Hello,

We map farmland and quarries, and we build most of our own field equipment. Half our sites have no strip, so we want a fixed-wing survey drone that takes off and lands vertically. Our crews would need 60 a year.

It should carry 1.2 kg of payload and cruise for 0.8 hours, at 20 m/s or more, on about 600 W. Add two minutes of hover per flight. The supply on board is 44.4 V, but our field chargers take packs of six cells at most. Today's camera weighs 480 g and measures 72 x 56 mm, with a 50 mm lens that looks down 52 mm. Four M3 threads sit round the lens on 60 x 44 mm.

Please keep the span under 3 m and the take-off mass under 15 kg. Taken apart, each piece must lie on a van floor of 1.8 x 1.0 m, and one person should have the drone ready within ten minutes. It works in dry weather, often in dust. It must take off and land in a wind of 8 m/s, stand on a 10 degree slope whichever way it faces, and clear 150 mm of stubble with its belly. Allow for 3 g in turns and gusts, and for landings at twice its weight.

Cost matters, but so does a day lost in the field: aim for the middle of the market. We are a small prototype workshop. We have no laminating room, moulds won't pay at this number, and our machines for shaped pieces take 380 mm of length at most.

Regards,
Head of field equipment

---

**What the flight asks**

I plan on 12 kg at take-off with today's camera, so 118 N to lift. Cruise takes 600 W x 0.8 h = 480 Wh. If hover needs 1.8 kW, two minutes add 60 Wh. Two six-cell packs of 14 Ah in series hold 44.4 x 14 = 622 Wh, suit the chargers and leave 13%.

A wing of 2.5 m span, tapering from 285 to 165 mm of chord, has about 0.57 m2. At 24 m/s it flies at a lift coefficient of 118 / (0.5 x 1.225 x 24² x 0.57) = 0.59, and at 20 m/s at 0.84. With 1.2 as the most it can give, it stalls near 17 m/s.

**Lifting and cruising with the same rotors**

Four fixed lifting rotors and a pusher would be simplest. Each lifter would need a motor, propeller and controller of about 270 g, so over 1 kg would stand idle in the air stream for 48 minutes. A tail-sitter has no idle parts, but 8 m/s of wind on its upright wing pushes with 0.5 x 1.225 x 8² x 0.57 x 1.2 = 27 N while it stands on its tail.

I choose two large rotors ahead of the wing that tilt from cruise to hover, and a small one at the tail that tilts too. The tail rotor sits 1,133 mm behind the front pivots and trims pitch in hover. With the centre of mass about 75 mm behind the wing root's leading edge, it carries a good sixth of the weight: roughly 48 N on each front rotor and 21 N on the tail.

The front rotors are 610 mm across and 900 mm apart, which leaves at least 450 - 305 - 116 = 29 mm between blade tip and pod. Ideal hover power is 2 x 393 + 171 = 957 W; at 55% overall that is 1.74 kW. Each main motor gives 2.4 N m lasting against the 1.9 N m of hover, and its 3.3 N m peak gives about 84 N. The tail motor gives 0.6 against 0.43 N m. The front rotors turn against each other. The tail's reaction needs only half a degree of opposite tilt, since 2 x 48 x 0.45 x sin 0.57° = 0.43 N m. That is why the tilt runs to 100 degrees: ten beyond vertical give yaw control.

The blades are bought, with fixed pitch. At 4,500 rpm their 356 mm pitch advances 26.7 m/s, a little above cruise speed. They fold forward for the van, and a land in each fork stops them drooping toward the wing.

**Turning the rotors, and getting three leads across**

With the shaft level, motor, hub and blades weigh about 0.5 N m about the pivot. Rolling in hover at 1 rad/s adds about 0.8 N m of gyroscopic torque. A large 5 N m servo lasts at only 1.5 N m, so driving the pivot directly would leave 0.7 N m for gusts in hover, and the servo would block the axis. One gear stage of 60 to 21 gives 4 N m lasting and over 12 peak. The full 105 degrees between the hard stops then take 105 x 60 / 21 = 300 degrees, exactly the servo's range, so its absolute encoder always knows the tilt. The servo reports it to the autopilot over the wire that brings its commands.

At 12 N m the teeth carry 12 / 0.030 = 400 N, or about 400 / (7 x 1 x 0.33) = 173 MPa in the pinion's roots. The pinion is case-hardened 16MnCr5 and the sector 42CrMo4. Cradle and side plates are milled 7075, with 12 mm stub shafts in 6901 bearings.

The stubs matter for the wiring. A through shaft would fill the axis and send the motor's leads round it in a slack loop. With 30 mm free between the ears, three 4.5 mm leads pass through the axis itself and need almost no slack. A printed guide and two cable ties hold them.

The tail rotor is light, so a standard 3.2 N m servo turns its bracket directly. Ailerons and ruddervators need about 0.1 N m (353 Pa x 0.37 m x 0.048² m2 x 0.3 = 0.09 for an aileron). Their slim servos last at 0.3 and peak at 0.8.

**A skeleton of tubes, skins of 380 mm**

Without laminating or moulds, I sinter the skins in PA12 and let bought carbon tubes carry the bending. The 380 mm limit sets the seams: nose, centre and cone for the pod, and three panels for each wing, none over 378 mm long. Skins are 0.9 mm on the wing and 1.1 mm on the pod. Loose powder leaves through open ends and small holes.

At 3 g each half wing lifts 177 N, about 0.56 m out, which is 99 N m at the centre. The joiner, 24.9 mm outside and 21 inside, has a section modulus of 749 mm³ and sees 132 MPa. The thinner outer spar is worse: where it leaves its sleeve, 94 N act about 350 mm further out, and 33 N m on 166 mm³ is 198 MPa. A second, 10 mm tube stops the wing from twisting.

Frames, trays and ribs are flat, so they are laser-cut aircraft plywood. Two carbon tubes thread four of the pod's five frames and carry the battery tray and the payload plate. The V-tail has fewer surfaces to build than a cross tail. Its fin rods plug into an aluminium yoke on a 30 mm carbon boom.

The autopilot stands on four silicone balls of 0.6 N/mm. With about 75 g on them it swings near 28 Hz, below the rotors' 50 Hz in hover.

**Standing in stubble**

The main feet are 566 mm apart and stand about 103 mm ahead of the centre of mass; a tail leg makes the third point. With the mass some 320 mm up, it tips forward at about 18 degrees. At twice the weight each main leg takes 102 N, 198 mm outboard of its socket. That is 20 N m, or 402 MPa in a solid 8 mm carbon rod. One milled bar joins both sockets, so the plywood doesn't carry this bending.

**Building and servicing it**

The boom frame, then the other frames with their tubes and trays as a unit, go into one centre shell, and the other shell closes over them. Each tilt drive is built and meshed on the bench, then bolted to tie rods in the wing. In the field, each wing slides 235 mm over the joiner, takes one plug and is locked by one screw from above. The packs go in under the canopy, which has a single screw. Reaching a main motor's screws means removing pan, hood and lead guide and tilting to 80 and then 100 degrees.

**Against the brief**

- Payload 1.2 kg: hover takes 125 N of the motors' lasting 2 x 61 + 29 = 151 N. The loss to the wash on the wing and the plate's strength are to be worked out; trim with a heavier camera is to be tested.
- 0.8 h at 600 W, plus hover: 540 of 622 Wh at 12 kg. Keeping the usual 20% takes 540 / 0.8 / 44.4 = 15.2 Ah, so larger packs; cruise power is an estimate, to be tested. The full payload eats into the 13%.
- 20 m/s or more: to be tested; planned at 24.
- Today's camera: met, with 7 mm between lens and window. Skins within 380 mm: met, 378 at most.
- 44.4 V from six-cell packs: met, 2 x 22.2 V.
- Span: met, 2.5 m of 3. Mass: met by estimate, 12 kg, or 12.7 with full payload, of 15.
- Van floor of 1.8 x 1.0 m: met. The pod and tail are 1.54 m long and 0.87 m wide, each wing about 1.09 m long and 0.79 m deep with its blades folded.
- Ten minutes: to be tested.
- Wind of 8 m/s, and dust: to be tested.
- Slope of 10 degrees: met, about 18 degrees at worst. Stubble of 150 mm: met, 197 mm under the belly.
- 3 g, and landing at twice the weight: the wing's tubes see 198 MPa, and woven carbon bears about 500. Landing on one main foot doubles its leg's 402 MPa to 804, so a thicker rod is to be worked out. Bonds and plywood are to be tested.
- Cost, and 60 a year: not costed; parts and hours are to be added up before release.

Some weak spots stay open. The tilt gears are greased but unsealed, so dust means regular cleaning until a cover is drawn. One servo without a brake holds each front rotor, and its failure in hover can bring the drone down: a brake must be added. The rear part of each disc blows on the wing in hover, a loss still missing from the power sum. The tail propeller advances only 20.8 m/s at 7,000 rpm, so it gives little or nothing in cruise. Reamed hinges and horns still leave about half a degree of play. In the cruise position the front blades pass 34 mm above the ground, so they must tilt up before they start: a blade that strikes the ground can throw stones or splinters at the crew. I therefore set the autopilot to arm the front motors only while both tilt servos report 85 to 95 degrees, and not at all if a report is missing. At 85 degrees the lowest blade tip is 339 + 109 x sin 85° - 305 x cos 85° = 421 mm up. Before release, this lock is still to be tried with the blades off. In the cruise position the tail blades reach down to 136 mm, into tall stubble, so the tail motor needs the same lock and a servo that reports.

design.py (build123d, millimetres) builds the pieces and their assembly, and ends with product, the parts list, where each made piece names the folder of its shop programs. Its other words: bodies: what moves as one, the first standing still; joins: how the copies of a body hold; joints: a tree, each at 0 in the pose drawn; stops: copies that meet at the end of a range; loops: pins that close a linkage; couples: gears, screws, belts and cables; cables: drawn only; order: each copy with the way it comes from, and how far; show: about six seconds of the product at work; yearly: how many are made in a year; spec: the ratings, loads, sizes and flows of such a product; drives: what moves each axis; tools: tool points with their payload; balances: it walks, flies, swims or balances. Part 1 of 4:

FILE: design.py
"""Tilt-rotor VTOL drone: a 2.5 m survey aircraft with two tilting proprotors, a tilting tail rotor and a V-tail, in the cruise pose."""

import math
from bisect import bisect
from collections import namedtuple
from functools import cache
from itertools import accumulate

from build123d import *

# x runs along the span, y aft from the wing root's leading edge, z up from the ground. Left is -x.

SIDES = (-1, 1)
BOND = 0.1  # glue line round tubes, frames and ribs
SEAM_GAP = 0.5
LEAD_IN = 0.4
BEND = 3.6  # the cables' bend radius, in diameters
CLEAR = {2: 2.4, 3: 3.4, 4: 4.5, 5: 5.5}  # ISO 273 clearance holes
PITCH = {2: 0.4, 3: 0.5, 4: 0.7, 5: 0.8}
INSERT_LENGTH = {3: 5, 4: 6}
WIDE_WASHERS = {3: (9, 3.2, 0.8), 4: (12, 4.3, 1)}  # ISO 7093
DOWEL_PRESS, DOWEL_SLIP = 2.98, 3.05  # reamed holes for 3 m6 dowels
PIN_D, PIN_PRESS, PIN_SLIP = 4, 3.98, 4.02  # and for 4 m6 dowels
SHOULDER_D, SHOULDER_HEAD, SHOULDER_THREAD, SHOULDER_NECK, SHOULDER_RELIEF = 5, (9, 4), 8, (3, 2), (4.7, 1)  # shoulder screws with an M4 thread

# ---- Wing; rows are (x, leading edge, chord, thickness)
SPAN = 2500
CHORD_Z = 347
WING_ROOT, WING_TIP = (165, 0, 285, 40), (1190, 24, 165, 20.5)
CAMBER, TRAILING_EDGE, TIP_POINT = 0.02, 1.2, 0.3
SKIN, ROOM_BACK = 0.9, 0.88
PANEL_JOINTS = (494, 872)
WEBS = (250, 335, 560, 630, 700, 765, 950, 1030, 1105)
SPAR_Y, SPAR_Z, TWIST_Y = 72, 352, 190
JOINER_D, JOINER_BORE, JOINER_HALF = 24.9, 21, 400
SOCKET_D, SOCKET_BORE, SOCKET_END = 28, 25, 488
SPAR_D, SPAR_BORE, SPAR_END = 16, 14, 1120
SLEEVE_LENGTH, SLEEVE_WAIST, SLEEVE_LAND = 80, 19, 14
TWIST_D, TWIST_BORE, TWIST_HALF = 10, 8, 241
TUBE_END, WING_SCREW_X, WING_SCREW_SEAT = (14, 25), 248, 8.5  # the wing's lock: the tube end's head and shank, and the screw through it
RIB_T, JOINT_RIB_T = 4, 6
PLUG_Y, PLUG_Z, PLUG_SIZE, SOCKET_FLOAT = 36, 350, (28, 11), 1
# The fillet from wing to pod; rows are (x, leading edge, chord, thickness, drop, slant)
FILLET = ((*WING_ROOT, 0, 0), (148, -1, 287, 42, 0.7, 0.04), (132, -5, 294, 48, 2.5, 0.09), (119, -12, 305, 58, 5, 0.13),
          (106, -23, 320, 73, 8, 0.16), (88, -32, 335, 88, 10, 0.17), (66, -36, 342, 94, 10, 0.15))
FILLET_WALL, ROOT_WALL = 1.4, 3

# ---- Pod; rows are (y, half width, bottom, top, fullness above, fullness below, height of the widest line)
POD = ((-414, 45, 273, 333, 2.2, 2.2, 294), (-350, 70, 259, 372, 2.2, 2.3, 297), (-300, 86, 244, 393, 2.3, 2.3, 298), (-230, 103, 226, 411, 2.3, 2.4, 298),
       (-150, 113, 209, 423, 2.3, 2.4, 298), (-60, 116, 197, 430, 2.3, 2.4, 298), (30, 114, 199, 429, 2.3, 2.4, 299), (130, 106, 206, 416, 2.3, 2.4, 302),
       (230, 88, 227, 399, 2.3, 2.4, 310), (330, 60, 264, 381, 2.2, 2.2, 323), (420, 34, 302, 366, 2, 2, 334), (480, 20, 319, 359, 2, 2, 339))
POD_WALL, NOSE_DOME = 1.1, 22
NOSE_SEAM, CONE_SEAM, LAP = -44, 330, 8
LEDGE_WIDTH, LEDGE_T = 7, 1.5
# The pod's halves are bonded at flanges on the centre plane; stretches are (y, z)
NOSE_FLANGES = (((-440, -330.5), (200, 280)),)
CENTRE_FLANGES = (((-34, -24), (190, 300)), ((-14, 94), (190, 300)), ((178.5, 320), (190, 300)), ((-34, -16.5), (300, 440)), ((186.5, 320), (300, 440)))
SILL = ((-425, 282), (-385, 313), (-320, 342), (-220, 359), (-135, 378), (-85, 402), (-52, 438))  # the canopy's edge from the side, (y, z)
CANOPY_SCREW, CANOPY_PEG, CANOPY_WAY = (0, -73, 420), (0, -392, 308), (0, 0.5, 0.87)
PITOT_Z, PITOT_D, PITOT_Y, MAST_Y = 421, 6, (-430, -230), (-252, -222)
COVER_Y, COVER_SIZE, STREAMER, STREAMER_LEAN = (-446, -256), (28, 11), (26, 180), 10
# Hatches: (parting height, front, rear, the way they open, screws as (x, y))
BELLY_HATCH = (258, -330, -66, -1, ((-36, -308), (36, -308), (-95, -90), (95, -90)))
TOP_HATCH = (394, -16, 186, 1, ((-70, 0), (70, 0), (-54, 150), (54, 150)))
PAYLOAD_HATCH = (228, 104, 178, -1, ((-54, 140), (54, 140)))
LUG_D, LUG_HIGH, HATCH_FLOOR = 11, 7, 3
WINDOW_D, WINDOW_T, WINDOW_Z = 52, 2, 215
SWITCH_AT, SWITCH_D = (0, 256, 396), 8

# ---- Inside the pod; frames are (rear face, thickness)
NOSE_FRAME, LEG_FRAME, SPAR_FRAME, REAR_FRAME, BOOM_FRAME = (-280, 4), (-16, 6), (100, 4), (211, 6), (328, 6)
STIFFENER_X, STIFFENER_Z, STIFFENER_D, STIFFENER_BORE = 60, 268, 10, 8
TRAY_T, TRAY_HALF, FRAME_TOP, SHELF_Z = 3, 80, 384, 366
TRAY_Z = STIFFENER_Z + STIFFENER_D / 2
DECK_Z = TRAY_Z + TRAY_T
CABLE_WAY, CABLE_WAY_D = (96, 305), 16
PACK, PACK_ROOM, PAD, PAD_FITTED = (80, 185, 58), (3, 5), (120, 12, 6), 4
PACK_REAR = SPAR_FRAME[0] - SPAR_FRAME[1] - PAD_FITTED
PACK_X, PACK_Y, PACK_FRONT = PACK[0] / 2 + 0.5, PACK_REAR - PACK[1] / 2, PACK_REAR - PACK[1]
STRAP_YS, STRAP_W, STRAP_T, STRAP_EARS = (-76, -44), 20, 1.2, (87, (-94, -26))
TRAY_WINDOWS = ((-268, -240), (-196, -128), (-86, -6), (6, 84))
STOP_SIZE, STOP_T, STOP_PEG_X, STOP_PEG_D, NUT_BLOCK = (130, 26, 18), 4, 42, 8, (36, 20, 8)
STOP_SCREW_Y = PACK_FRONT - STOP_SIZE[1] / 2 - 1
PACK_PLUG, PACK_PLUG_Z, PACK_PIN, PACK_PIN_PITCH = (26, 13, 26), 305, (8, 14), 13  # QS8
FUSE, FUSE_Y, FUSE_LEADS, FUSE_HOLES, FUSE_SEAT_D = (60, 24, 20), -218, 40, 48, 7
BOARD, BOARD_AT, BOARD_HOLES, BOARD_T, BOARD_CORNER = (96, 76), (0, -328, 290), (88, 68), 1.6, 4
BOARD_PLUGS = {"battery": (7, 20), "wing": (36, 14), "tail": (-5, -2), "avionics": (35.5, -4.5)}
PILOT, PILOT_Y, DAMPER_GRID = (44, 84, 14), 50, (56, 72)
DAMPER, DAMPER_WALL, DAMPER_NECK, DAMPER_LIP = (14, 8), 0.8, 5, (8, 1.5)  # hollow silicone balls keep the rotors' shaking from the autopilot
CAMERA, CAMERA_Y, CAMERA_HOLES, LENS = (72, 56, 48), 140, (60, 44), (50, 52)
GNSS, GNSS_AT, RADIO, RECEIVER, RADIO_X, AIR_SENSOR = (50, 13), (0, 136, 406), (30, 56, 11), (20, 40, 9), 53, (22, 24, 9)
TAIL_ESC, TAIL_ESC_Z, TAIL_ESC_HOLES = (56, 28, 12), 296, 66

# ---- Legs
LEG_TRACK, LEG_Y, LEG_ANGLE, LEG_D, LEG_LENGTH = 566, -28, 48.5, 8, 330
FOOT_D, FOOT_LENGTH = 10, 14
LEG_SOCKET, LEG_SOCKET_Y, LEG_SOCKET_DEPTH, LEG_SOCKET_HOLES = (25, 36), (-9, 6), 31, (17, 24)
LEG_BRIDGE, LEG_SCREW_DEPTH = ((226, 248), 6), 26  # the bar between the two sockets
TAIL_LEG_Y, TAIL_LEG_LENGTH = 765, 315

# ---- Nacelles, about their pivots; rows are (y, half width, bottom, top, upper radius, lower radius)
NACELLE_X, PIVOT_Y, THRUST_Z = 450, -118, 339
NACELLE = ((-48, 35.5, -33.5, 36, 16, 12), (-18, 38.5, -34.5, 37, 14, 7.5), (22, 40.5, -35, 38, 13, 7), (70, 45, -35.5, 38.5, 13, 11),
           (120, 51, -31, 38.5, 14, 16), (170, 52, -23, 38, 15, 18), (220, 48, -14, 36, 14, 15), (268, 40, -7, 30, 12, 12))
NACELLE_WALL, NACELLE_SPLIT, HOOD_HALF, HOOD_BACK, SLOT_BACK = 1.2, 8, 31, -12, 52
LID_SCREWS, PAN_SCREWS = ((-18, 13.5), (50, 13.5), (100, 13.5)), ((-18, -24), (84, 1))
# Tilt drive
TILT_RANGE, OVERTRAVEL = 100, 2.5
PLATE_X, PLATE_T, BOSS_D, BOSS_HIGH = 32, 3, 30, 4.5
PLATE_OUTLINE = ((-24, -29), (70, -29), (80, -11), (119, 4), (119, 27), (60, 24), (20, 19), (-24, 19))
PLATE_WINDOW = (35, -11, 22, 18)
PIVOT_BEARING, TAIL_BEARING = (12, 24, 6), (3, 7, 3)  # 6901, 683
PIVOT_SEAT_D, IDLER_SEAT_D = PIVOT_BEARING[1] - 0.02, TAIL_BEARING[1] - 0.01  # N7
SHAFT_END, SHAFT_PRESS, SPACER_D, SPACER_BORE, END_PLAY = 34, PIVOT_BEARING[0] - 0.03, 15.5, 12.1, 0.1
EAR_X, EAR_R, EAR_WEB, CRADLE_Y, CRADLE_HALF, CRADLE_HOLE = (15, 25.5), 10.5, (0, 19), (-28, -22), 24, 12
EAR_FILLET, MOTOR_SCREW_SEAT, BEARING_SHOULDER_D = 6.2, (8, 2.5), 20
# One spur stage: 100 degrees of tilt are 286 of the servo, within the one turn that its encoder reads. Angles run from aft toward up
MODULE, SECTOR_TEETH, PINION_TEETH, PRESSURE, BACKLASH = 1, 60, 21, 20, 0.03
MESH_ANGLE, SECTOR_FLANKS, SECTOR_HEEL, SECTOR_X, PINION_FACE = -18, (-27, 93), 24, (20, 27), 8
SECTOR_SCREWS, SECTOR_PIN, SECTOR_SEAT, SECTOR_ARM, SECTOR_HOLES = ((-11, 10.5), (-15.5, 1.5)), (-17.5, 9), (6, 3.2), (-21.5, 0.5, 14), (9, 19.5, (-3, 33, 69))
PINION_AT = tuple(Vector(MODULE * (SECTOR_TEETH + PINION_TEETH) / 2, 0).rotate(Axis.Z, MESH_ANGLE))[:2]
# Large servo, about its shaft and from the underside of its ears: case, ears, holes, pilot collar and the 15-tooth spline
TILT_CASE, TILT_AXIS, TILT_UP, TILT_DOWN, TILT_EARS, TILT_EAR_T, TILT_GRID = (65, 30), 15, 12.5, 30.5, 83, 3.5, (75, 17)
TILT_COLLAR, TILT_SPLINE, TILT_SPLINE_PILOT, TILT_SERVO_X = (18, 3), (8, 7.2, 15), 7.3, 3
TILT_MID, PINION_Z = TILT_CASE[0] / 2 - TILT_AXIS, TILT_UP + TILT_COLLAR[1] + 1
TILT_SPLINE_TOP = PINION_Z + PINION_FACE - 0.3
BRIDGE_WEB, BRIDGE_R, BRIDGE_FOOT, FOOT_GRID = (TILT_UP + 0.5, PINION_Z - 0.5), 3, (13.5, 29.5), (8, 20)
# Just past the ends of its range, the cradle's back and the sector's flank meet the stop rod
ROD_D, ROD_THREAD = 8, 11
STOP_FLANK = math.radians(SECTOR_FLANKS[0] - TILT_RANGE - 2 * OVERTRAVEL)
STOP_ROD = tuple(Vector((CRADLE_Y[1] + ROD_D / 2 * (1 - math.sin(STOP_FLANK))) / math.cos(STOP_FLANK), -ROD_D / 2).rotate(Axis.Z, math.degrees(STOP_FLANK) + OVERTRAVEL))[:2]
TIE_RODS, TIE_D, TIE_SHOULDER, TIE_SEAT, TIE_THREAD = ((72, 15), (112, 19)), 10, 6, 3.5, 12.5
HOOD_SCREWS, HOOD_SEAT, FAIRING_SEAT, BELL_GAP = (-18, 18), 36, 38, 2.1
BELL_NOTCH, DRAIN_Y, DRAIN_D = (26, 16), 66, 3  # in the pan
# The motor's three sleeved leads lie side by side under the servo, rise through the tilt axis between two stub shafts, and enter the motor's base over a ramp
PHASE_D, PHASE_X, PHASE_Z, RAMP_ANGLE = 4.5, -6.5, 21, 45
PHASE_LOW, RAMP_TOP = PINION_AT[1] - (TILT_CASE[1] + PHASE_D) / 2, PHASE_Z / math.sin(math.radians(RAMP_ANGLE))
PHASE_DROP, PHASE_BOW = ((103, -3.5), (98.5, PHASE_LOW)), ((30, -31.3, 180), (10, -26, 144))  # their corners behind the servo, (y, z), and their bow ahead of it, (y, z, heading)
LEAD_NOTCH, NOTCH_FLOOR, GUIDE_PLAY, GUIDE_LEAD_IN, GUIDE_CHANNEL = 17, 16, 0.2, 0.6, 14  # the lead guide lies in a notch of the cradle
RAMP_TIP, RAMP_T, GUIDE_LUG, GUIDE_SCREW_X, GUIDE_THREAD = 13.5, 3, (12.5, 7.5, 5), 8, 6  # the lug is (end in x, width, height)
CABLE_TIE, CABLE_TIE_HEAD, GUIDE_TIE_AT, SERVO_TIE_Y = (2.5, 1), (4.5, 4.5, 3.5), 18.5, 69.5  # one tie at each end of the leads' free length
NACELLE_RIB = ((60, 3.5), (72, 3.5), (96, -18), (174, -18), (214, -6), (214, 31), (190, 34), (110, 32), (60, 27))
WIRE_HOLE, WIRE_HOLE_D, BAY_BACK = (156, 13), 14, 102
ESC, ESC_Y, ESC_Z, ESC_HOLES, COOLER_T, COOLER_TABS, COOLER_TAB = (34, 60, 18), 142, -11, 48, 2, (124, 160), 12
# Standard servo: case, ears, holes and the 25-tooth spline
SERVO_CASE, SERVO_AXIS, SERVO_UP, SERVO_DOWN, SERVO_EARS, SERVO_EAR_T, SERVO_GRID = (40.4, 20), 10.1, 10, 26.7, 54.5, 2.5, (49.5, 10)
SERVO_COLLAR, SPLINE, SPLINE_HIGH = 1.6, (5.9, 5.4, 25), 3.8
SERVO_MID = SERVO_AXIS - SERVO_CASE[0] / 2
SERVO_HOLES = [(SERVO_MID + a * SERVO_GRID[0] / 2, b * SERVO_GRID[1] / 2) for a in SIDES for b in SIDES]

# ---- Rotors, along their shafts from the motor's base
# Motors: (bell, length, stator, stack, base height, shaft, mounting circle, mounting thread, bell circle)
MAIN_MOTOR, TAIL_MOTOR = (60, 56, 52, 30, 7, 10, 30, 4, 22), (50, 36, 42, 16, 5, 4, 25, 3, 15)
ROTOR_ANGLES, ROTOR_R, ROTOR_PITCH = (37, 89), 305, 356  # 24 x 14 inch
ADAPTER_D, ADAPTER_RIM, ADAPTER_HIGH, ADAPTER_FLOOR, HUB_D, SPIGOT_D = 48, 8, 16.5, 4, 31, 10
ADAPTER_FOOT = (32, 3)  # it stands inside the bell's ring of vents and holds the rim off them
FLUTES, FLUTE_W, FLUTE_R = 12, 3, 19.5
DRIVE_PIN_R, YOKE_T, YOKE_ARM, YOKE_REACH, BOLT_R, BOLT_Z, SLOT_FLOOR, SLOT_R = 10.5, 14.5, 18, 40, 31, 8.5, 6.5, 2.2
CAP_D, CAP_HIGH, CAP_RECESS, CAP_ROUND, CAP_PLAY, CAP_HOLES = 29, 18, (17, 8), 3, 0.04, (3, 6.5, 3)
ADAPTER_SEAT_D, RECESS, DRIVE_PIN_HOLE, BOLT_SHOULDER, BLADE_BUSH = 6, 4, 3.1, 16, 5.03
# The blades fold forward, away from the wing; a land in each fork stops them from drooping in the hover pose
ROOT_T, ROOT_R, ROOT_END, ROOT_ROUND, FOLD = 8, 6, 43, 1.5, (-93.5, 1)
DISC_SPRING, SPRING_GAP = (10, 5.2, 0.25, 0.55), 0.35  # DIN 2093 C: outside, bore, thickness and free height; one presses on each side of a root with about 55 N
LAND_Z = BOLT_Z - ROOT_R - (YOKE_REACH - BOLT_R) * math.tan(math.radians(FOLD[1]))
# Blade rows: (radius, leading edge, trailing edge, thickness), the edges as seen along the shaft
BLADE = ((54, 4.5, -6.5, 6.5), (70, 9, -20, 5.8), (92, 11.5, -29, 5.4), (125, 13, -34, 4.9), (170, 11.5, -35, 4.2), (215, 8, -32, 3.4),
         (255, 1, -29.5, 2.7), (282, -8, -27.5, 2), (298, -18, -27, 1.5), (ROTOR_R - 1, -24, -27, 1))
TAIL_PROP_R, TAIL_PROP_PITCH, TAIL_PROP_ANGLE, TAIL_HUB, TAIL_CAP, TAIL_CAP_CHAMFER = 203, 178, 41, (26, 8), (24, 3), 0.5  # 16 x 7 inch
TAIL_BLADE = ((6, 7, -7, 5), (28, 9, -11, 4.2), (60, 13, -18, 3.6), (100, 14, -19, 3), (145, 11, -15, 2.3), (180, 6, -10, 1.7), (TAIL_PROP_R - 1, -1, -5, 1))

# ---- Tail
BOOM_D, BOOM_BORE, BOOM_Y = 30, 28, (200, 962)
CLAMP_T, CLAMP_D, CLAMP_EARS, CLAMP_SLIT, CLAMP_LUG, PINCH_Z = 10, 38, 21, 3, (15, 26.5), 22
DOG, DOG_HOLE, DOG_BOSS = (5, 6, 3.5, 1.5), 3.55, (12, 20.5)  # ISO 4028 M5 x 6: its point enters a hole in the boom, and clocks each clamp and the fin yoke
TAIL_POD = ((738, 17.5, 321.5, 356.5, 2, 2, 339), (768, 23, 309, 360, 2.1, 2.3, 337), (805, 27, 302, 363, 2.3, 2.6, 335), (875, 29, 301, 367, 2.4, 2.6, 335),
            (935, 30, 305, 371, 2.6, 2.6, 337), (965, 30, 311, 372, 2.8, 2.8, 339), (991, 29.5, 317, 367, 3, 3, 339))
COWL_SEAM, BOOM_RINGS = 949, ((738, 748), (846, 871))
FIN_ANGLE, FIN_APEX_Z, FIN_LENGTH, FIN_JOINT = 31, 314, 508, 130
FIN_ROOT, FIN_TIP = (0, 775, 169, 18.5), (486, 838, 106, 12)
FIN_WEBS, FIN_ROD_Y, FIN_ROD_D, FIN_ROD, FIN_PIN_Y, POWDER_HOLES = (240, 306, 372, 430), 878, 8, (5, 380), 808, (830, 892)
# The yoke that joins both fin rods to the boom; its arms in the fin's (x, z)
FIN_YOKE_T, FIN_YOKE_ARM, FIN_YOKE_BORE, FIN_LOCK_X, FIN_LOCK_HOLE = 14, ((7, -9), (21, -9), (26, -5.5), (26, 12)), 8.05, 14, 3.2
CONDUIT_D, CONDUIT_SLOPE, CONDUIT_BEND, FIN_PLUG, FIN_SOCKET = 10, 50, 25, (8, 2.8, 14), (9.4, 4.2, 16)
TAIL_PIVOT_Y, TAIL_RANGE = 1015, 92
MOUNT_T, MOUNT_HALF, MOUNT_FLANGE, MOUNT_SEAT, MOUNT_WALL, MOUNT_BACK, MOUNT_NOTCH, MOUNT_R = 21, 25, 7, 9, 5, 18.5, (14, 9), 3.2
MOUNT_FLOOR, LEAD_HOLE_D = MOUNT_SEAT - SERVO_DOWN - 0.5, 8
BRACKET_T, BRACKET_HALF, BRACKET_Y, BRACKET_R, HORN_D, HORN_T, HORN_HOLES, COWL_SCREW = 3, 25.5, 25, 13, 22, 3, 16, (-14, -38)
TAIL_STOP_R, TAIL_STOP_LENGTH, TAIL_OVERTRAVEL, STOP_NOTCH_R = 11, 10, 2, 8.6
IDLER_SPACER = (4.2, 3.1, BRACKET_HALF + MOUNT_FLOOR - MOUNT_WALL)

# ---- Control surfaces and their linkages
Surface = namedtuple("Surface", "root tip end z camber flap horn knuckle wire tilt throw")
WING = Surface(WING_ROOT, WING_TIP, SPAN / 2, CHORD_Z, CAMBER, flap=(780, 1150), horn=835, knuckle=950, wire=(770, 450), tilt=3, throw=20)
FIN = Surface(FIN_ROOT, FIN_TIP, FIN_LENGTH, 0, 0, flap=(138, 476), horn=184, knuckle=306, wire=(132, 360), tilt=0, throw=25)
AILERON_HINGE, RUDDER_HINGE_Y = 0.75, 902
HINGE_D, HINGE_PLAY, HINGE_BORE, HINGE_GAP, COVE_LIP, KNUCKLE = 2, 0.3, 2.05, 0.7, 0.75, (3, 5)  # the bores that bear are reamed
ARM, ARM_T, ARM_R, PUSHROD, CLEVIS, SERVO_LEAD_Y, PILOT_HOLE = 17, 2, 3, 50, (6, 16, 4), 3, 1.7
WING_SERVO, WING_SERVO_LUGS, LUG_Z = ((-38.5, -4.5), (-22, 8), (-5, 5)), ((-22, -25.5), (-22, 11.5)), (-0.5, 0.5)
BAY, COVER, COVER_T, COVER_Z, COVER_SCREWS = ((-39, 4), (-30, 16)), ((-46, 7), (-31.5, 17.5)), 1, -6, ((-42.5, -7), (0.5, -23))

UP, DOWN = (Align.CENTER, Align.CENTER, Align.MIN), (Align.CENTER, Align.CENTER, Align.MAX)


# ---- Shapes that many pieces share

def block(x, y, z):
    return Solid.make_box(x[1] - x[0], y[1] - y[0], z[1] - z[0], Plane((x[0], y[0], z[0])))


def rod(d, a, b):
    a, b = Vector(a), Vector(b)
    return Solid.make_cylinder(d / 2, (b - a).length, Plane(a, z_dir=b - a))


def blind_hole(d, core, point, way, depth, drilled):
    """A hole of diameter d and this depth under a face that looks along way; the drill of diameter core has gone deeper."""
    outline = [(0, 0), (d / 2, 0), (d / 2, -depth), (core / 2, -depth), (core / 2, -drilled), (0, -drilled - 0.3 * core)]
    return at(point, way) * Solid.revolve(Face(Wire.make_polygon([(r, 0, z) for r, z in outline])), 360, Axis.Z)


def tapped(d, point, way, depth):
    return blind_hole(d, d - PITCH[d], point, way, depth, depth + 3 * PITCH[d])


def reamed(d, point, way, depth):
    return blind_hole(d, round(d - 0.2, 1), point, way, depth, depth + 0.5)


def slab(x=(-2000, 2000), y=(-2000, 2000), z=(-1000, 1000)):
    return block(x, y, z)


def at(point, way):
    """The place of a screw, pin or bearing whose axis points this way."""
    return Location(Plane(point, z_dir=way))


def grid(size):
    return [(a * size[0] / 2, b * size[1] / 2) for a in SIDES for b in SIDES]


def polar(r, count, first=0):
    return [(r * math.cos(a := math.radians(first + 360 * k / count)), r * math.sin(a)) for k in range(count)]


def span(x, y):
    """A rectangle between two x and two y."""
    return Face(Wire.make_polygon([(x[0], y[0]), (x[1], y[0]), (x[1], y[1]), (x[0], y[1])]))


def handed(side, place):
    """A place on the right, or its mirror image on the left; there its x axis points inboard."""
    o, x, z = place.position, place.x_axis.direction, place.z_axis.direction
    return Location(Plane((side * o.X, o.Y, o.Z), (x.X, side * x.Y, side * x.Z), (side * z.X, z.Y, z.Z)))


def end_edges(piece):
    """The circles on a turned piece's two ends."""
    faces = piece.faces().filter_by(Plane.XY).sort_by(Axis.Z)
    return [*faces[0].edges(), *faces[-1].edges()]


def mirrored(shape):
    with BuildPart() as piece:
        add(shape.mirror(Plane.YZ), clean=False)
    return piece.part


def oval(y, half, z0, z1, above, below, mid):
    """A section across Y, widest at height mid; above and below say how full it is (2: an ellipse)."""
    edges = []
    for high, power in ((z1 - mid, above), (z0 - mid, below)):
        turns = [k * math.pi / 400 for k in range(401)]
        rise = [math.sin(t) ** (2 / power) if 0 < k < 400 else 0 for k, t in enumerate(turns)]
        fine = [Vector(half * math.copysign(abs(math.cos(t)) ** (2 / power), math.cos(t)), y, mid + high * r) for t, r in zip(turns, rise)]
        run = [0, *accumulate((b - a).length for a, b in zip(fine, fine[1:]))]
        spots = [(bisect(run, s := run[-1] * k / 14) - 1, s) for k in range(1, 14)]
        points = [fine[0], *(fine[i] + (fine[i + 1] - fine[i]) * ((s - run[i]) / (run[i + 1] - run[i])) for i, s in spots), fine[-1]]
        ways = [Vector(0, 0, math.copysign(run[-1] / 14, way * high)) for way in (1, -1)]
        edges.append(Edge.make_spline(points, ways, parameters=list(range(15)), scale=False))
    return Wire(edges)


def faired(rows, count):
    """Rows at even steps, on curves that pass through the given ones and never overshoot them."""
    steps = [math.hypot(b[0] - a[0], max(abs(v - u) for u, v in zip(a[1:4], b[1:4]))) for a, b in zip(rows, rows[1:])]
    rates = [[(v - u) / h for u, v in zip(a, b)] for a, b, h in zip(rows, rows[1:], steps)]
    slopes = [rates[0], *([2 * p * q / (p + q) if p * q > 0 else 0 for p, q in zip(a, b)] for a, b in zip(rates, rates[1:])), rates[-1]]
    out = []
    for i in range(count):
        s, k = i * sum(steps) / (count - 1), 0
        while k < len(steps) - 1 and s > steps[k]:
            s, k = s - steps[k], k + 1
        t, h = s / steps[k], steps[k]
        out.append(tuple((1 + 2 * t) * (1 - t) ** 2 * a + t * (1 - t) ** 2 * h * p + t * t * (3 - 2 * t) * b + t * t * (t - 1) * h * q
                         for a, b, p, q in zip(rows[k], rows[k + 1], slopes[k], slopes[k + 1])))
    return out


@cache
def hull(rows, wall=0.0, nose=0, count=16):
    """A smooth body along Y through rows of oval(); with wall, the room inside it. nose: the depth of a dome that closes the front."""
    near = [(rows[max(k - 1, 0)], rows[min(k + 1, len(rows) - 1)]) for k in range(len(rows))]
    rows = [(r[0], *(r[i] + way * wall * math.hypot(1, (b[i] - a[i]) / (b[0] - a[0])) for i, way in ((1, -1), (2, 1), (3, -1))), *r[4:]) for r, (a, b) in zip(rows, near)]
    past = 1 if wall else 0
    rows[-1] = (rows[-1][0] + past, *rows[-1][1:])
    y, half, z0, z1, above, below, mid = rows[0]
    front = [(y + wall + (nose - wall) * (1 - math.sqrt(1 - f * f)) / 0.4, half * f / 0.8, mid + (z0 - mid) * f / 0.8, mid + (z1 - mid) * f / 0.8, above, below, mid)
             for f in (0.06, 0.2, 0.35, 0.5, 0.65, 0.8)] if nose else [(y - past, *rows[0][1:])]
    return Solid.make_loft([oval(*r) for r in faired(front + rows[1:], count)])


def foil_point(u, side, chord, thick, camber):
    """Height of a NACA four-digit section's upper (1) or lower (-1) face at the share u of its chord."""
    half = 5 * thick * (0.2969 * math.sqrt(u) - 0.126 * u - 0.3516 * u ** 2 + 0.2843 * u ** 3 - 0.1036 * u ** 4)
    line = camber * chord * (1 - ((u - 0.4) / (0.4 if u < 0.4 else 0.6)) ** 2)
    return line + side * (half + u * TRAILING_EDGE / 2)


def foil(x, lead, chord, thick, z, camber, wall=0.0, slant=0.0, back=None):
    """A wing section across X; with wall, the room inside it, which ends at the share back of the chord."""
    back = back or (ROOM_BACK if wall else 1)
    points = []
    for k in range(-14, 15):
        spot = lambda s: Vector(0, (u := back * (1 - math.cos(s * math.pi / 28))) * chord, foil_point(min(u, 1), -1 if s < 0 else 1, chord, thick, camber))
        along = (spot(min(k + 0.01, 14)) - spot(max(k - 0.01, -14))).normalized()
        p = spot(k) + Vector(0, along.Z, -along.Y) * wall
        points.append(Vector(x - slant * p.Y, lead + p.Y, z + p.Z))
    return Wire([Edge.make_spline(points, parameters=list(range(29))), Edge.make_line(points[-1], points[0])])


def tapered(root, tip, x):
    """The row (x, leading edge, chord, thickness) at x, on the straight taper from root to tip."""
    return tuple(a + (b - a) * (x - root[0]) / (tip[0] - root[0]) for a, b in zip(root, tip))


def aerofoil(surface, x0, x1, wall=0.0):
    """A tapered lifting surface from x0 to x1, rounded off between its tip row and its end; with wall, the room inside it."""
    root, tip, end, z, camber = surface[:5]
    straight = Solid.make_loft([foil(*tapered(root, tip, x), z, camber, wall) for x in (x0, min(x1, tip[0]))], ruled=True)
    if x1 <= tip[0]:
        return straight
    wires = []
    for angle in (0, 14, 28, 42) if wall else (0, 14, 28, 42, 56, 68, 80):
        x, lead, chord, thick = tapered(root, tip, tip[0] + (end - tip[0]) * math.sin(math.radians(angle)) / math.sin(math.radians(80)))
        f = math.cos(math.radians(angle))
        wires.append(foil(x, lead + chord * TIP_POINT * (1 - f), chord * f, thick * f, z + camber * chord * (1 - f), camber, wall))
    return straight.fuse(Solid.make_loft(wires))


# ---- Pod

def pod(wall=0.0):
    return hull(POD, wall, NOSE_DOME, 40)


@cache
def pod_section(y, inset):
    """The room in the pod at y, less inset all round, as a face in (x, z)."""
    rim = (pod(POD_WALL) & Face.make_rect(900, 900, Plane((0, y, 300), z_dir=(0, 1, 0)))).faces()[0].outer_wire()
    points = []
    for k in range(48):
        p, t = rim @ (k / 48), rim % (k / 48)
        inward = Vector(-t.Z, t.X)
        points.append(Vector(p.X, p.Z) + inward * math.copysign(inset, inward.dot(Vector(-p.X, 310 - p.Z))))
    return Face(Wire([Edge.make_spline(points if Vector(points[1] - points[0]).cross(points[2] - points[1]).Z > 0 else points[::-1], periodic=True)]))


def above_sill(lift, top=None):
    """All that lies above the canopy's edge, raised square to itself by lift; with top."""
    line = Edge.make_spline([(-200, y, z) for y, z in SILL])
    shifted = lambda d: Edge.make_spline([line @ (k / 12) + Vector(1, 0, 0).cross(line % (k / 12)) * d for k in range(13)])
    low = shifted(lift)
    if top is None:
        rest = Wire.make_polygon([low @ 1, (-200, (low @ 1).Y, 500), (-200, (low @ 0).Y, 500), low @ 0], close=False).edges()
    else:
        high = shifted(top)
        rest = [Edge.make_line(low @ 1, high @ 1), high, Edge.make_line(high @ 0, low @ 0)]
    return Solid.extrude(Face(Wire([low, *rest])), (400, 0, 0))


def hatch_zone(hatch, grow=0.0, sink=0.0):
    z, front, rear, way, _ = hatch
    return slab((-200, 200), (front - grow, rear + grow), sorted((z - way * sink, z + way * 200)))


def hatch_rim(hatch):
    """The band round a hatch's parting, from which its ledge and the pod's are cut."""
    return hatch_zone(hatch, LEDGE_T, LEDGE_T) - hatch_zone(hatch, -LEDGE_T - SEAM_GAP, -LEDGE_T)


def hatch_lugs(hatch):
    z, _, _, way, screws = hatch
    return [rod(LUG_D, (x, y, z - way * LUG_HIGH), (x, y, z + way * 60)) + block(sorted((x, 3 * x)), (y - 2, y + 2), sorted((z - way * (LUG_HIGH - 1), z + way))) for x, y in screws]


def insert_hole(d, point, way):
    return rod(d + 1, Vector(point) + Vector(way) * 0.1, Vector(point) - Vector(way) * (INSERT_LENGTH[d] + 1))


def hatch_inserts(hatch):
    return [insert_hole(3, (x, y, hatch[0]), (0, 0, hatch[3])) for x, y in hatch[4]]


def hatch_holes(hatch):
    z, _, _, way, screws = hatch
    return [rod(d, (x, y, z + way * low), (x, y, z + way * 70)) for x, y in screws for d, low in ((CLEAR[3], -1), (6.6, HATCH_FLOOR))]


def flanges(stretches):
    return [block((-LEDGE_T, LEDGE_T), y, z) for y, z in stretches]


@cache
def nose_whole():
    """Nose shells, canopy and belly hatch before they are parted."""
    x, y, z = BOARD_AT
    sill = above_sill(-LEDGE_T, LEDGE_T + SEAM_GAP)
    ledges = sill.fuse(hatch_rim(BELLY_HATCH), slab((-200, 200), (NOSE_SEAM - 2, NOSE_SEAM + 2), (100, 500)), *flanges(NOSE_FLANGES)) - pod(LEDGE_WIDTH)
    shelf = slab((-100, 100), (y - BOARD[1] / 2 - 8, NOSE_FRAME[0] - NOSE_FRAME[1]), (z - 8, z - 6.5))
    with BuildPart() as room:
        add(pod(POD_WALL), clean=False)
        add(ledges, mode=Mode.SUBTRACT, clean=False)
        add(sill & slab(y=(-500, CANOPY_PEG[1] + 8)), mode=Mode.SUBTRACT, clean=False)
        add([shelf, *hatch_lugs(BELLY_HATCH), rod(13, CANOPY_SCREW, Vector(CANOPY_SCREW) + (0, 0, 30))], mode=Mode.SUBTRACT, clean=False)
        add(block((-14, 14), (MAST_Y[0] - 4, MAST_Y[1] + 30), (PITOT_Z - 19, PITOT_Z + 10)), mode=Mode.SUBTRACT, clean=False)  # pad for the airspeed sensor
    with BuildPart() as whole:
        add(pod() & slab(y=(-500, NOSE_SEAM)), clean=False)
        add(room.part, mode=Mode.SUBTRACT, clean=False)
    return whole.part


@cache
def nose_half():
    x, y, z = BOARD_AT
    with BuildPart() as shell:
        add(nose_whole(), clean=False)
        add([above_sill(0), hatch_zone(BELLY_HATCH)], mode=Mode.SUBTRACT, clean=False)
        with BuildSketch(Plane.XZ.offset(1 - NOSE_SEAM)):  # the lap that enters the centre shell
            add(pod_section(NOSE_SEAM + LAP, BOND))
            add(pod_section(NOSE_SEAM + LAP, BOND + 1.2), mode=Mode.SUBTRACT)
        extrude(amount=-LAP - 1, clean=False)
        add([rod(9, (x + a, y + b, z - 7), (x + a, y + b, z)) for a, b in grid(BOARD_HOLES)], clean=False)
        add([*(insert_hole(3, (x + a, y + b, z), (0, 0, 1)) for a, b in grid(BOARD_HOLES)), *hatch_inserts(BELLY_HATCH),
             rod(5.6, Vector(CANOPY_PEG) + Vector(CANOPY_WAY) * 9, Vector(CANOPY_PEG) - Vector(CANOPY_WAY) * 12),
             rod(50, (x, y, z - 9), (x, y, z - 5))], mode=Mode.SUBTRACT, clean=False)  # air reaches the board from below
        add(slab(x=(-200, 0)), mode=Mode.SUBTRACT, clean=False)
    return shell.part


def make_left_nose_shell():
    return mirrored(nose_half())


def make_right_nose_shell():
    """This half carries the lug for the canopy's screw."""
    _, y, z = CANOPY_SCREW
    with BuildPart() as shell:
        add(nose_half(), clean=False)
        add(block((-7, 7), (y - 7, NOSE_SEAM - 1.5), (z - 8, z)) + block((0.5, 7), (NOSE_SEAM - 10, NOSE_SEAM - 1.5), (z - 1, z + 9.5)), clean=False)
        add(insert_hole(4, CANOPY_SCREW, (0, 0, 1)), mode=Mode.SUBTRACT, clean=False)
    return shell.part


def make_canopy():
    screw, peg, way = Vector(CANOPY_SCREW), Vector(CANOPY_PEG), Vector(CANOPY_WAY)
    with BuildPart() as canopy:
        add(nose_whole() & above_sill(SEAM_GAP), clean=False)
        with BuildSketch(Plane.XY.offset(PITOT_Z - 17)):  # the pitot's mast
            with Locations((0, sum(MAST_Y) / 2)):
                SlotOverall(MAST_Y[1] - MAST_Y[0], 11, rotation=90)
        extrude(amount=23, clean=False)
        add(rod(5, peg + way * 4, peg - way * 9), clean=False)  # the tongue that hooks under the nose
        add([block((-7.5, 7.5), (screw.Y - 8, NOSE_SEAM), (screw.Z - 12, screw.Z)), rod(CLEAR[4], screw - (0, 0, 1), screw + (0, 0, 20)), rod(8.4, screw + (0, 0, 4), screw + (0, 0, 20)),
             rod(PITOT_D + 2 * BOND, (0, MAST_Y[0] - 1, PITOT_Z), (0, PITOT_Y[1], PITOT_Z)), rod(7, (0, PITOT_Y[1] + 1.5, PITOT_Z + 3.5), (0, PITOT_Y[1] + 1.5, PITOT_Z - 25))], mode=Mode.SUBTRACT, clean=False)
    return canopy.part


def make_belly_hatch():
    z, front = BELLY_HATCH[:2]
    with BuildPart() as hatch:
        add(nose_whole() & hatch_zone(BELLY_HATCH, -SEAM_GAP), clean=False)
        add(hatch_holes(BELLY_HATCH), mode=Mode.SUBTRACT, clean=False)
        with BuildSketch(Plane.XY.offset(z - 5)):  # cooling inlets
            with Locations((0, front + 75)), GridLocations(22, 1, 3, 1):
                SlotOverall(28, 7, rotation=90)
        extrude(amount=-50, mode=Mode.SUBTRACT, clean=False)
    return hatch.part


def fillet_body(wall=0.0):
    rows = [(x - ROOT_WALL * (bool(wall) and not k), *rest) for k, (x, *rest) in enumerate(FILLET)]
    return Solid.make_loft([foil(x - 2 * (bool(wall) and k == len(rows) - 1), lead, chord, thick, CHORD_Z - drop, CAMBER, wall, slant) for k, (x, lead, chord, thick, drop, slant) in enumerate(rows)])


@cache
def centre_whole():
    """Centre shells, top hatch and payload hatch before they are parted."""
    root = WING_ROOT[0]
    rings = [slab((-200, 200), (y, y + t), (100, 500)) for y, t in ((REAR_FRAME[0], LEDGE_T), (BOOM_FRAME[0], 3))]  # lands for the two frames
    ledges = hatch_rim(TOP_HATCH).fuse(hatch_rim(PAYLOAD_HATCH), *rings, *flanges(CENTRE_FLANGES)) - pod(LEDGE_WIDTH)
    with BuildPart() as room:
        add(pod(POD_WALL), clean=False)
        add(ledges, mode=Mode.SUBTRACT, clean=False)
        add([*hatch_lugs(TOP_HATCH), *hatch_lugs(PAYLOAD_HATCH), rod(WINDOW_D + 6, (0, CAMERA_Y, 190), (0, CAMERA_Y, WINDOW_Z + WINDOW_T)),
             rod(GNSS[0] / 2, GNSS_AT, Vector(GNSS_AT) + (0, 0, 20))], mode=Mode.SUBTRACT, clean=False)
    with BuildPart() as wing_room:
        add(fillet_body(FILLET_WALL), clean=False)
        for y, d, x in ((SPAR_Y, SOCKET_BORE + 5, 114), (TWIST_Y, TWIST_D + 4, 104)):  # sleeves on webs for the two tubes
            add(rod(d, (x, y, SPAR_Z), (root, y, SPAR_Z)) + slab((x + 1, root), (y - 1, y + 1), (280, 420)), mode=Mode.SUBTRACT, clean=False)
    with BuildPart() as whole:
        add(pod() & slab(y=(NOSE_SEAM, CONE_SEAM)), clean=False)
        add([outside := fillet_body(), outside.mirror(Plane.YZ)], clean=False)
        add(room.part, mode=Mode.SUBTRACT, clean=False)
        add([wing_room.part, wing_room.part.mirror(Plane.YZ)], mode=Mode.SUBTRACT, clean=False)
    return whole.part


def leg_place(side, along):
    """A place on a main leg, measured from the middle of its foot; z points up the leg."""
    return Pos(side * LEG_TRACK / 2, LEG_Y, FOOT_D / 2) * Rot(0, side * (LEG_ANGLE - 90), 0) * Pos(0, 0, along)


@cache
def make_right_centre_shell():
    switch = Vector(SWITCH_AT)
    with BuildPart() as shell:
        add(centre_whole(), clean=False)
        add([hatch_zone(TOP_HATCH), hatch_zone(PAYLOAD_HATCH)], mode=Mode.SUBTRACT, clean=False)
        add(rod(SWITCH_D + 6, switch - (0, 0, 7), switch), clean=False)
        with BuildSketch(Plane.YZ.offset(WING_ROOT[0] + 1)):
            with Locations((SPAR_Y, SPAR_Z)):
                Circle(SOCKET_BORE / 2 + BOND)
            with Locations((TWIST_Y, SPAR_Z)):
                Circle(TWIST_D / 2 + BOND)
            with Locations((PLUG_Y, PLUG_Z)):  # the socket is drawn out on its slack leads, plugged by hand, and lies free here
                Rectangle(PLUG_SIZE[0] + 2 * SOCKET_FLOAT, PLUG_SIZE[1] + 2 * SOCKET_FLOAT)
        extrude(amount=-70, mode=Mode.SUBTRACT, clean=False)
        add([*hatch_inserts(TOP_HATCH), *hatch_inserts(PAYLOAD_HATCH), rod(SWITCH_D + 2 * BOND, switch - (0, 0, 13), switch + (0, 0, 1)),
             rod(LEG_D + 2, leg_place(1, 250).position, leg_place(1, 300).position)], mode=Mode.SUBTRACT, clean=False)
        add(slab(x=(-200, 0)), mode=Mode.SUBTRACT, clean=False)
    return shell.part


def make_left_centre_shell():
    return mirrored(make_right_centre_shell())


def make_top_hatch():
    with BuildPart() as hatch:
        add(centre_whole() & hatch_zone(TOP_HATCH, -SEAM_GAP), clean=False)
        add(hatch_holes(TOP_HATCH), mode=Mode.SUBTRACT, clean=False)
    return hatch.part


def make_payload_hatch():
    with BuildPart() as hatch:
        add(centre_whole() & hatch_zone(PAYLOAD_HATCH, -SEAM_GAP), clean=False)
        add([*hatch_holes(PAYLOAD_HATCH), rod(WINDOW_D - 5, (0, CAMERA_Y, 190), (0, CAMERA_Y, WINDOW_Z + 1)),
             rod(WINDOW_D + 1, (0, CAMERA_Y, WINDOW_Z), (0, CAMERA_Y, WINDOW_Z + 5))], mode=Mode.SUBTRACT, clean=False)
    return hatch.part


def make_tail_cone():
    end = POD[-1][0]
    flange = slab((-200, 200), (CONE_SEAM - 1, CONE_SEAM + LEDGE_T), (100, 500)) - pod(LEDGE_WIDTH)
    with BuildPart() as cone:
        add(pod() & slab(y=(CONE_SEAM, end + 1)), clean=False)
        add((pod(POD_WALL) & slab(y=(CONE_SEAM - 5, end - 10))) - flange, mode=Mode.SUBTRACT, clean=False)
        add(rod(BOOM_D + 2 * BOND, (0, end - 20, THRUST_Z), (0, end + 1, THRUST_Z)), mode=Mode.SUBTRACT, clean=False)
        add(rod(6.4, *((x, BOOM_FRAME[0] + CLAMP_T / 2, THRUST_Z + PINCH_Z) for x in (10, 70))), mode=Mode.SUBTRACT, clean=False)  # for the boom clamp's key
        add(rod(6.4, *((0, BOOM_FRAME[0] + CLAMP_T / 2, z) for z in (THRUST_Z, 200))), mode=Mode.SUBTRACT, clean=False)  # and for its dog screw
        with BuildSketch(Plane.XY.offset(THRUST_Z - 25)):  # cooling outlets
            with Locations((0, CONE_SEAM + 36)), GridLocations(12, 1, 3, 1):
                SlotOverall(40, 6, rotation=90)
        extrude(amount=-70, mode=Mode.SUBTRACT, clean=False)
    return cone.part


def make_camera_window():
    with BuildPart() as window:
        Cylinder(WINDOW_D / 2, WINDOW_T, align=UP)
    return window.part


# ---- Frames and trays, cut from aircraft plywood; frames are drawn in (x, z)

def frame_place(frame):
    return Location(Plane.XZ.offset(-frame[0]))


def make_nose_frame():
    with BuildPart() as frame:
        with BuildSketch():
            add(pod_section(NOSE_FRAME[0] - NOSE_FRAME[1], BOND))
            add(span((-200, 200), (BELLY_HATCH[0] + LEDGE_T + 0.5, 335)), mode=Mode.INTERSECT)
            with Locations((0, BOARD_AT[2] + 36)):
                RectangleRounded(130, 80, 15, mode=Mode.SUBTRACT)
            with Locations(*[(side * STIFFENER_X, STIFFENER_Z) for side in SIDES]):
                Circle(STIFFENER_D / 2 + BOND, mode=Mode.SUBTRACT)
        extrude(amount=NOSE_FRAME[1])
    return frame.part


def bay_frame(frame):
    """A frame of the battery bay, which carries the stiffening tubes and the avionics shelf."""
    with BuildSketch() as sketch:
        add(pod_section(frame[0], BOND))
        add(span((-200, 200), (100, SHELF_Z)), mode=Mode.INTERSECT)
        for side in SIDES:
            with Locations((side * STIFFENER_X, STIFFENER_Z)):
                Circle(STIFFENER_D / 2 + BOND, mode=Mode.SUBTRACT)
            with Locations((side * CABLE_WAY[0], CABLE_WAY[1])):
                SlotOverall(CABLE_WAY_D + 14, CABLE_WAY_D - 2, rotation=90, mode=Mode.SUBTRACT)
        with Locations((0, TRAY_Z - 34)):
            SlotOverall(80, 36, mode=Mode.SUBTRACT)
    return sketch.sketch


def socket_place(side):
    return leg_place(side, LEG_LENGTH - LEG_SOCKET_DEPTH)


def socket_screws():
    return [(socket_place(side) * Pos(a, 0, LEG_SOCKET[1] / 2 + b)).position for side in SIDES for a, b in grid(LEG_SOCKET_HOLES)]


def make_leg_frame():
    """The packs pass through it, with room to swell."""
    half = PACK[0] + PACK_ROOM[0]
    with BuildPart() as frame:
        with BuildSketch():
            add(bay_frame(LEG_FRAME))
            add(span((-half, half), (TRAY_Z, DECK_Z + PACK[2] + PACK_ROOM[1])), mode=Mode.SUBTRACT)
            with Locations(*[(side * STIFFENER_X, TRAY_Z) for side in SIDES]):
                Rectangle(STIFFENER_D + 2 * BOND, STIFFENER_D, mode=Mode.SUBTRACT)
            with Locations(*[(p.X, p.Z) for p in socket_screws()]):
                Circle(CLEAR[3] / 2, mode=Mode.SUBTRACT)
        extrude(amount=LEG_FRAME[1])
    return frame.part


def make_spar_frame():
    """The packs' rear stop; its pad lies between the two rows of windows."""
    with BuildPart() as frame:
        with BuildSketch():
            add(bay_frame(SPAR_FRAME))
            with Locations((0, DECK_Z + PACK[2] / 2 + 2)), GridLocations(50, 42, 3, 2):
                RectangleRounded(36, 16, 6, mode=Mode.SUBTRACT)
        extrude(amount=SPAR_FRAME[1])
    return frame.part


def make_rear_frame():
    with BuildPart() as frame:
        with BuildSketch():
            add(pod_section(REAR_FRAME[0], BOND))
            add(span((-200, 200), (PAYLOAD_HATCH[0] + LUG_HIGH + 2, FRAME_TOP)), mode=Mode.INTERSECT)
            with Locations((0, THRUST_Z)):
                Circle(BOOM_D / 2 + BOND, mode=Mode.SUBTRACT)
            for side in SIDES:
                with Locations((side * STIFFENER_X, STIFFENER_Z)):
                    Circle(STIFFENER_D / 2 + BOND, mode=Mode.SUBTRACT)
                with Locations((side * TAIL_ESC_HOLES / 2, TAIL_ESC_Z)):
                    Circle(CLEAR[3] / 2, mode=Mode.SUBTRACT)
                with Locations((side * 52, 332)):
                    Circle(20, mode=Mode.SUBTRACT)
            with Locations((0, 260)):
                SlotOverall(76, 24, mode=Mode.SUBTRACT)
        extrude(amount=REAR_FRAME[1])
    return frame.part


def make_boom_frame():
    with BuildPart() as frame:
        with BuildSketch():
            add(pod_section(BOOM_FRAME[0], BOND))
            with Locations((0, THRUST_Z)):
                Circle(BOOM_D / 2 + 0.3, mode=Mode.SUBTRACT)
                with Locations(*polar(CLAMP_EARS, 2)):
                    Circle(CLEAR[3] / 2, mode=Mode.SUBTRACT)
            with Locations((0, THRUST_Z - 42)):
                SlotOverall(64, 26, mode=Mode.SUBTRACT)
        extrude(amount=BOOM_FRAME[1])
    return frame.part


def fuse_screws():
    return [(side * FUSE_HOLES / 2, FUSE_Y) for side in SIDES]

def make_battery_tray():
    reach, ears = STRAP_EARS
    with BuildPart() as tray:
        with BuildSketch():
            add([span((-TRAY_HALF, TRAY_HALF), (NOSE_FRAME[0], SPAR_FRAME[0] - SPAR_FRAME[1])), span((-reach, reach), ears)])
            with Locations(*[(side * (PACK[0] + 6), y) for side in SIDES for y in STRAP_YS]):
                RectangleRounded(10, STRAP_W + 2, 1, mode=Mode.SUBTRACT)  # each strap lies in its own notches
            for front, rear in TRAY_WINDOWS:
                with Locations((0, (front + rear) / 2)), GridLocations(54, 1, 2, 1):
                    RectangleRounded(42, rear - front, 10, mode=Mode.SUBTRACT)
            with Locations((0, STOP_SCREW_Y)):
                Circle(CLEAR[4] / 2, mode=Mode.SUBTRACT)
                with GridLocations(2 * STOP_PEG_X, 1, 2, 1):
                    Circle(STOP_PEG_D / 2 + 0.2, mode=Mode.SUBTRACT)
        extrude(amount=TRAY_T)
        with Locations(*[(x, y, TRAY_T) for x, y in fuse_screws()]):
            CounterSinkHole(CLEAR[3] / 2, FUSE_SEAT_D / 2, TRAY_T, 90)
    return tray.part


def make_battery_stop():
    """It presses both packs back into the pad; its pegs take their thrust into the tray. Drawn about its screw."""
    (wide, deep, high), face = STOP_SIZE, PACK_FRONT - STOP_SCREW_Y
    with BuildPart() as stop:
        with BuildSketch(Plane.YZ):
            Polygon((face - deep, 0), (face, 0), (face, high), (face - STOP_T, high), (face - deep, STOP_T), align=None)
        extrude(amount=wide / 2, both=True)
        with BuildSketch(Plane.XY.offset(STOP_T)):
            with Locations((0, face - STOP_T - deep / 2)), GridLocations(wide / 3 - 1, 1, 3, 1):
                RectangleRounded(wide / 3 - 4, deep, 2)
        extrude(amount=high, mode=Mode.SUBTRACT)
        with GridLocations(2 * STOP_PEG_X, 1, 2, 1):
            Cylinder(STOP_PEG_D / 2, TRAY_T + 1, align=DOWN)
        chamfer(stop.edges().group_by(Axis.Z)[0], 1)
        Hole(CLEAR[4] / 2)
    return stop.part


def make_nut_block():
    """Bonded under the tray, it holds the insert for the battery stop's screw."""
    with BuildPart() as piece:
        with BuildSketch():
            RectangleRounded(*NUT_BLOCK[:2], 4)
        extrude(amount=-NUT_BLOCK[2])
        add(insert_hole(4, (0, 0, 0), (0, 0, 1)), mode=Mode.SUBTRACT)
    return piece.part


def make_payload_plate():
    with BuildPart() as plate:
        with BuildSketch():
            RectangleRounded(2 * STIFFENER_X + 14, CAMERA[1] + 14, 6)
            Circle(LENS[0] / 2 + 1, mode=Mode.SUBTRACT)
            with Locations(*grid(CAMERA_HOLES)):
                Circle(CLEAR[3] / 2, mode=Mode.SUBTRACT)
        extrude(amount=TRAY_T)
    return plate.part


def make_avionics_shelf():
    front, rear = LEG_FRAME[0] - LEG_FRAME[1] - 1, SPAR_FRAME[0] + 1
    with BuildPart() as shelf:
        with BuildSketch():
            with Locations((0, (front + rear) / 2 - PILOT_Y)):
                RectangleRounded(144, rear - front, 6)
            RectangleRounded(36, 60, 8, mode=Mode.SUBTRACT)
            with Locations(*grid(DAMPER_GRID)):
                Circle(DAMPER_NECK / 2, mode=Mode.SUBTRACT)
        extrude(amount=TRAY_T)
    return shelf.part


def make_avionics_tray():
    with BuildPart() as tray:
        with BuildSketch():
            RectangleRounded(DAMPER_GRID[0] + 11, PILOT[1] + 4, 5)
            with Locations(*grid(DAMPER_GRID)):
                Circle(DAMPER_NECK / 2, mode=Mode.SUBTRACT)
        extrude(amount=TRAY_T)
    return tray.part


def make_power_board():
    with BuildPart() as board:
        with BuildSketch():
            RectangleRounded(*BOARD, BOARD_CORNER)
            with Locations(*grid(BOARD_HOLES)):
                Circle(1.6, mode=Mode.SUBTRACT)
        extrude(amount=BOARD_T)
    return board.part


def make_leg_socket():
    """Both legs' sockets and the bar between them, which carries their bending past the plywood; y = 0 is the legs' plane.
    The set screws bear on the rods' inner ends, where these aren't bent, and are reached through the belly hatch."""
    (wide, long), (front, rear), (bar, bar_t) = LEG_SOCKET, LEG_SOCKET_Y, LEG_BRIDGE
    places = [Pos(0, -LEG_Y, 0) * socket_place(side) for side in SIDES]
    middles = [(place * Pos(0, 0, long / 2)).position for place in places]
    with BuildPart() as socket:
        with BuildSketch(Plane.XZ.offset(-rear)) as ends:
            for side, middle in zip(SIDES, middles):
                with Locations((middle.X, middle.Z)):
                    RectangleRounded(wide, long, 3, rotation=side * (90 - LEG_ANGLE))
        extrude(amount=rear - front)
        with BuildSketch(Plane.XZ.offset(-rear)) as outline:
            add([span((middles[0].X, middles[1].X), bar), *ends.faces()])
            fillet([v for v in outline.vertices() if min(abs(v.Y - z) for z in bar) < 0.01], 5.5)
        extrude(amount=bar_t)
        add([rod(3, (p.X, front, p.Z), (p.X, rear, p.Z)) for p in socket_screws()], mode=Mode.SUBTRACT)
        for place in places:
            add([place * rod(4, (0, 0, LEG_SCREW_DEPTH), (0, front, LEG_SCREW_DEPTH)), place * reamed(LEG_D + BOND, (0, 0, 0), (0, 0, -1), LEG_SOCKET_DEPTH)], mode=Mode.SUBTRACT)
            with Locations(place * at((0, 0, 0), (0, 0, -1))):
                CounterSinkHole((LEG_D + BOND) / 2, (LEG_D + BOND) / 2 + LEAD_IN, 1, 90)
    return socket.part


def make_boom_clamp():
    with BuildPart() as clamp:
        with BuildSketch() as outline:
            Circle(CLAMP_D / 2)
            SlotCenterToCenter(2 * CLAMP_EARS, 9)
            add([span((-CLAMP_LUG[0] / 2, CLAMP_LUG[0] / 2), (0, CLAMP_LUG[1])), span((-DOG_BOSS[0] / 2, DOG_BOSS[0] / 2), (-DOG_BOSS[1], 0))])
            fillet([v for v in outline.vertices() if abs(math.hypot(v.X, v.Y) - CLAMP_D / 2) < 0.01 and abs(v.Y) > 1], 3.2)
            add(span((-CLAMP_SLIT / 2, CLAMP_SLIT / 2), (0, CLAMP_LUG[1] + 1)), mode=Mode.SUBTRACT)
            with Locations(*polar(CLAMP_EARS, 2)):
                Circle(CLEAR[3] / 2, mode=Mode.SUBTRACT)
        extrude(amount=CLAMP_T)
        for z, way in ((CLAMP_T, 1), (0, -1)):
            with Locations(at((0, 0, z), (0, 0, way))):
                CounterSinkHole(BOOM_D / 2, BOOM_D / 2 + LEAD_IN, CLAMP_T, 90)
        with Locations(at((0, PINCH_Z, CLAMP_T / 2), (1, 0, 0))):
            Cylinder(CLEAR[3] / 2, CLAMP_LUG[0] / 2, align=UP, mode=Mode.SUBTRACT)
            Cylinder(1.5, CLAMP_LUG[0] / 2, align=DOWN, mode=Mode.SUBTRACT)
        add(rod(DOG[0], (0, 0, CLAMP_T / 2), (0, -CLAMP_D, CLAMP_T / 2)), mode=Mode.SUBTRACT)
    return clamp.part


# ---- Control surfaces, alike on wing and fin

def hinge_at(surface, x):
    """The hinge's centre at x, and the radius of the control surface's nose there."""
    _, lead, chord, thick = tapered(surface.root, surface.tip, x)
    u = AILERON_HINGE if surface is WING else (RUDDER_HINGE_Y - lead) / chord
    top, bottom = (foil_point(u, side, chord, thick, surface.camber) for side in (1, -1))
    return Vector(x, lead + u * chord, surface.z + (top + bottom) / 2), (top - bottom) / 2


def hinge_place(surface, x):
    """A place on the hinge line: x runs outboard along it, y aft."""
    centre = hinge_at(surface, x)[0]
    along = hinge_at(surface, x + 1)[0] - centre
    return Location(Plane(centre, along, along.cross(Vector(0, 1, 0))))


def horn_place(surface):
    return hinge_place(surface, surface.horn) * Rot(surface.tilt, 0, 0)


def servo_place(surface):
    """Servo arm, pushrod and horn form a parallelogram."""
    return horn_place(surface) * Pos(0, -PUSHROD, 0)


def along_hinge(surface, d, x0, x1, aft=0):
    return rod(d, *(hinge_at(surface, x)[0] + (0, aft, 0) for x in (x0, x1)))


def flap_section(surface, x, wall=0.0):
    _, lead, chord, thick = tapered(surface.root, surface.tip, x)
    centre, r = hinge_at(surface, x)
    first, last = (centre.Y - lead) / chord, ROOM_BACK + 0.04 if wall else 1
    shares = [first + (last - first) * k / 4 for k in range(5)]
    upper, lower = ([Vector(x, lead + u * chord, surface.z + foil_point(u, side, chord, thick, surface.camber) - side * wall) for u in shares] for side in (1, -1))
    return Wire([Edge.make_three_point_arc(lower[0], centre - (0, r - wall, 0), upper[0]), Edge.make_spline(upper), Edge.make_line(upper[-1], lower[-1]), Edge.make_spline(lower[::-1])])


def cove(surface, grow=0.0):
    """The room that the control surface swings in."""
    wires = []
    for x in (surface.flap[0] - HINGE_GAP - grow, surface.flap[1] + HINGE_GAP + grow):
        centre, r = hinge_at(surface, x)
        big, lip = r + HINGE_GAP + grow, COVE_LIP * r + grow
        high = math.sqrt(big ** 2 - lip ** 2)
        corners = [centre + (0, y, z) for y, z in ((-lip, high), (-lip, 30), (90, 30), (90, -30), (-lip, -30), (-lip, -high))]
        wires.append(Wire([*Wire.make_polygon(corners, close=False).edges(), Edge.make_three_point_arc(corners[-1], centre - (0, big, 0), corners[0])]))
    return Solid.make_loft(wires, ruled=True)


def knuckle(surface):
    half, reach = KNUCKLE[0] / 2, hinge_at(surface, surface.knuckle)[1] + HINGE_GAP + SKIN / 2
    return hinge_place(surface, surface.knuckle) * (block((-half, half), (-reach, 0), (-KNUCKLE[1] / 2, KNUCKLE[1] / 2)) + rod(KNUCKLE[1], (-half, 0, 0), (half, 0, 0)))


def hinge_bosses(surface):
    return [along_hinge(surface, 5, surface.wire[0] - 1.5, surface.flap[0]), along_hinge(surface, 5, surface.flap[1], surface.end)]


def hinge_bore(surface):
    return along_hinge(surface, HINGE_BORE, surface.wire[0] - 0.5, surface.flap[0]) + along_hinge(surface, HINGE_D + 2 * BOND, surface.flap[0], surface.end + 5)


def servo_block(surface, high):
    return servo_place(surface) * block(*((a - 1.2, b + 1.2) for a, b in COVER), (-20, high))


def servo_bay(surface):
    """The servo's pocket, with its bosses, the cover's recess and the way for its lead."""
    top = WING_SERVO[2][1]
    with BuildPart() as bay:
        add([block(*BAY, (-25, top)), block(*((a - SEAM_GAP, b + SEAM_GAP) for a, b in COVER), (-25, COVER_Z))])
        add([rod(6, (x, y, z), (x, y, top + 1)) for spots, z in ((WING_SERVO_LUGS, LUG_Z[1]), (COVER_SCREWS, COVER_Z)) for x, y in spots], mode=Mode.SUBTRACT)
        add([rod(PILOT_HOLE, (x, y, z - 1), (x, y, z + deep)) for spots, z, deep in ((WING_SERVO_LUGS, LUG_Z[1], 6.1), (COVER_SCREWS, COVER_Z, 7)) for x, y in spots])
        add(rod(9, (BAY[0][0] + 1, SERVO_LEAD_Y, 0), (COVER[0][0] - 2, SERVO_LEAD_Y, 0)))  # its plug passes
    return servo_place(surface) * bay.part
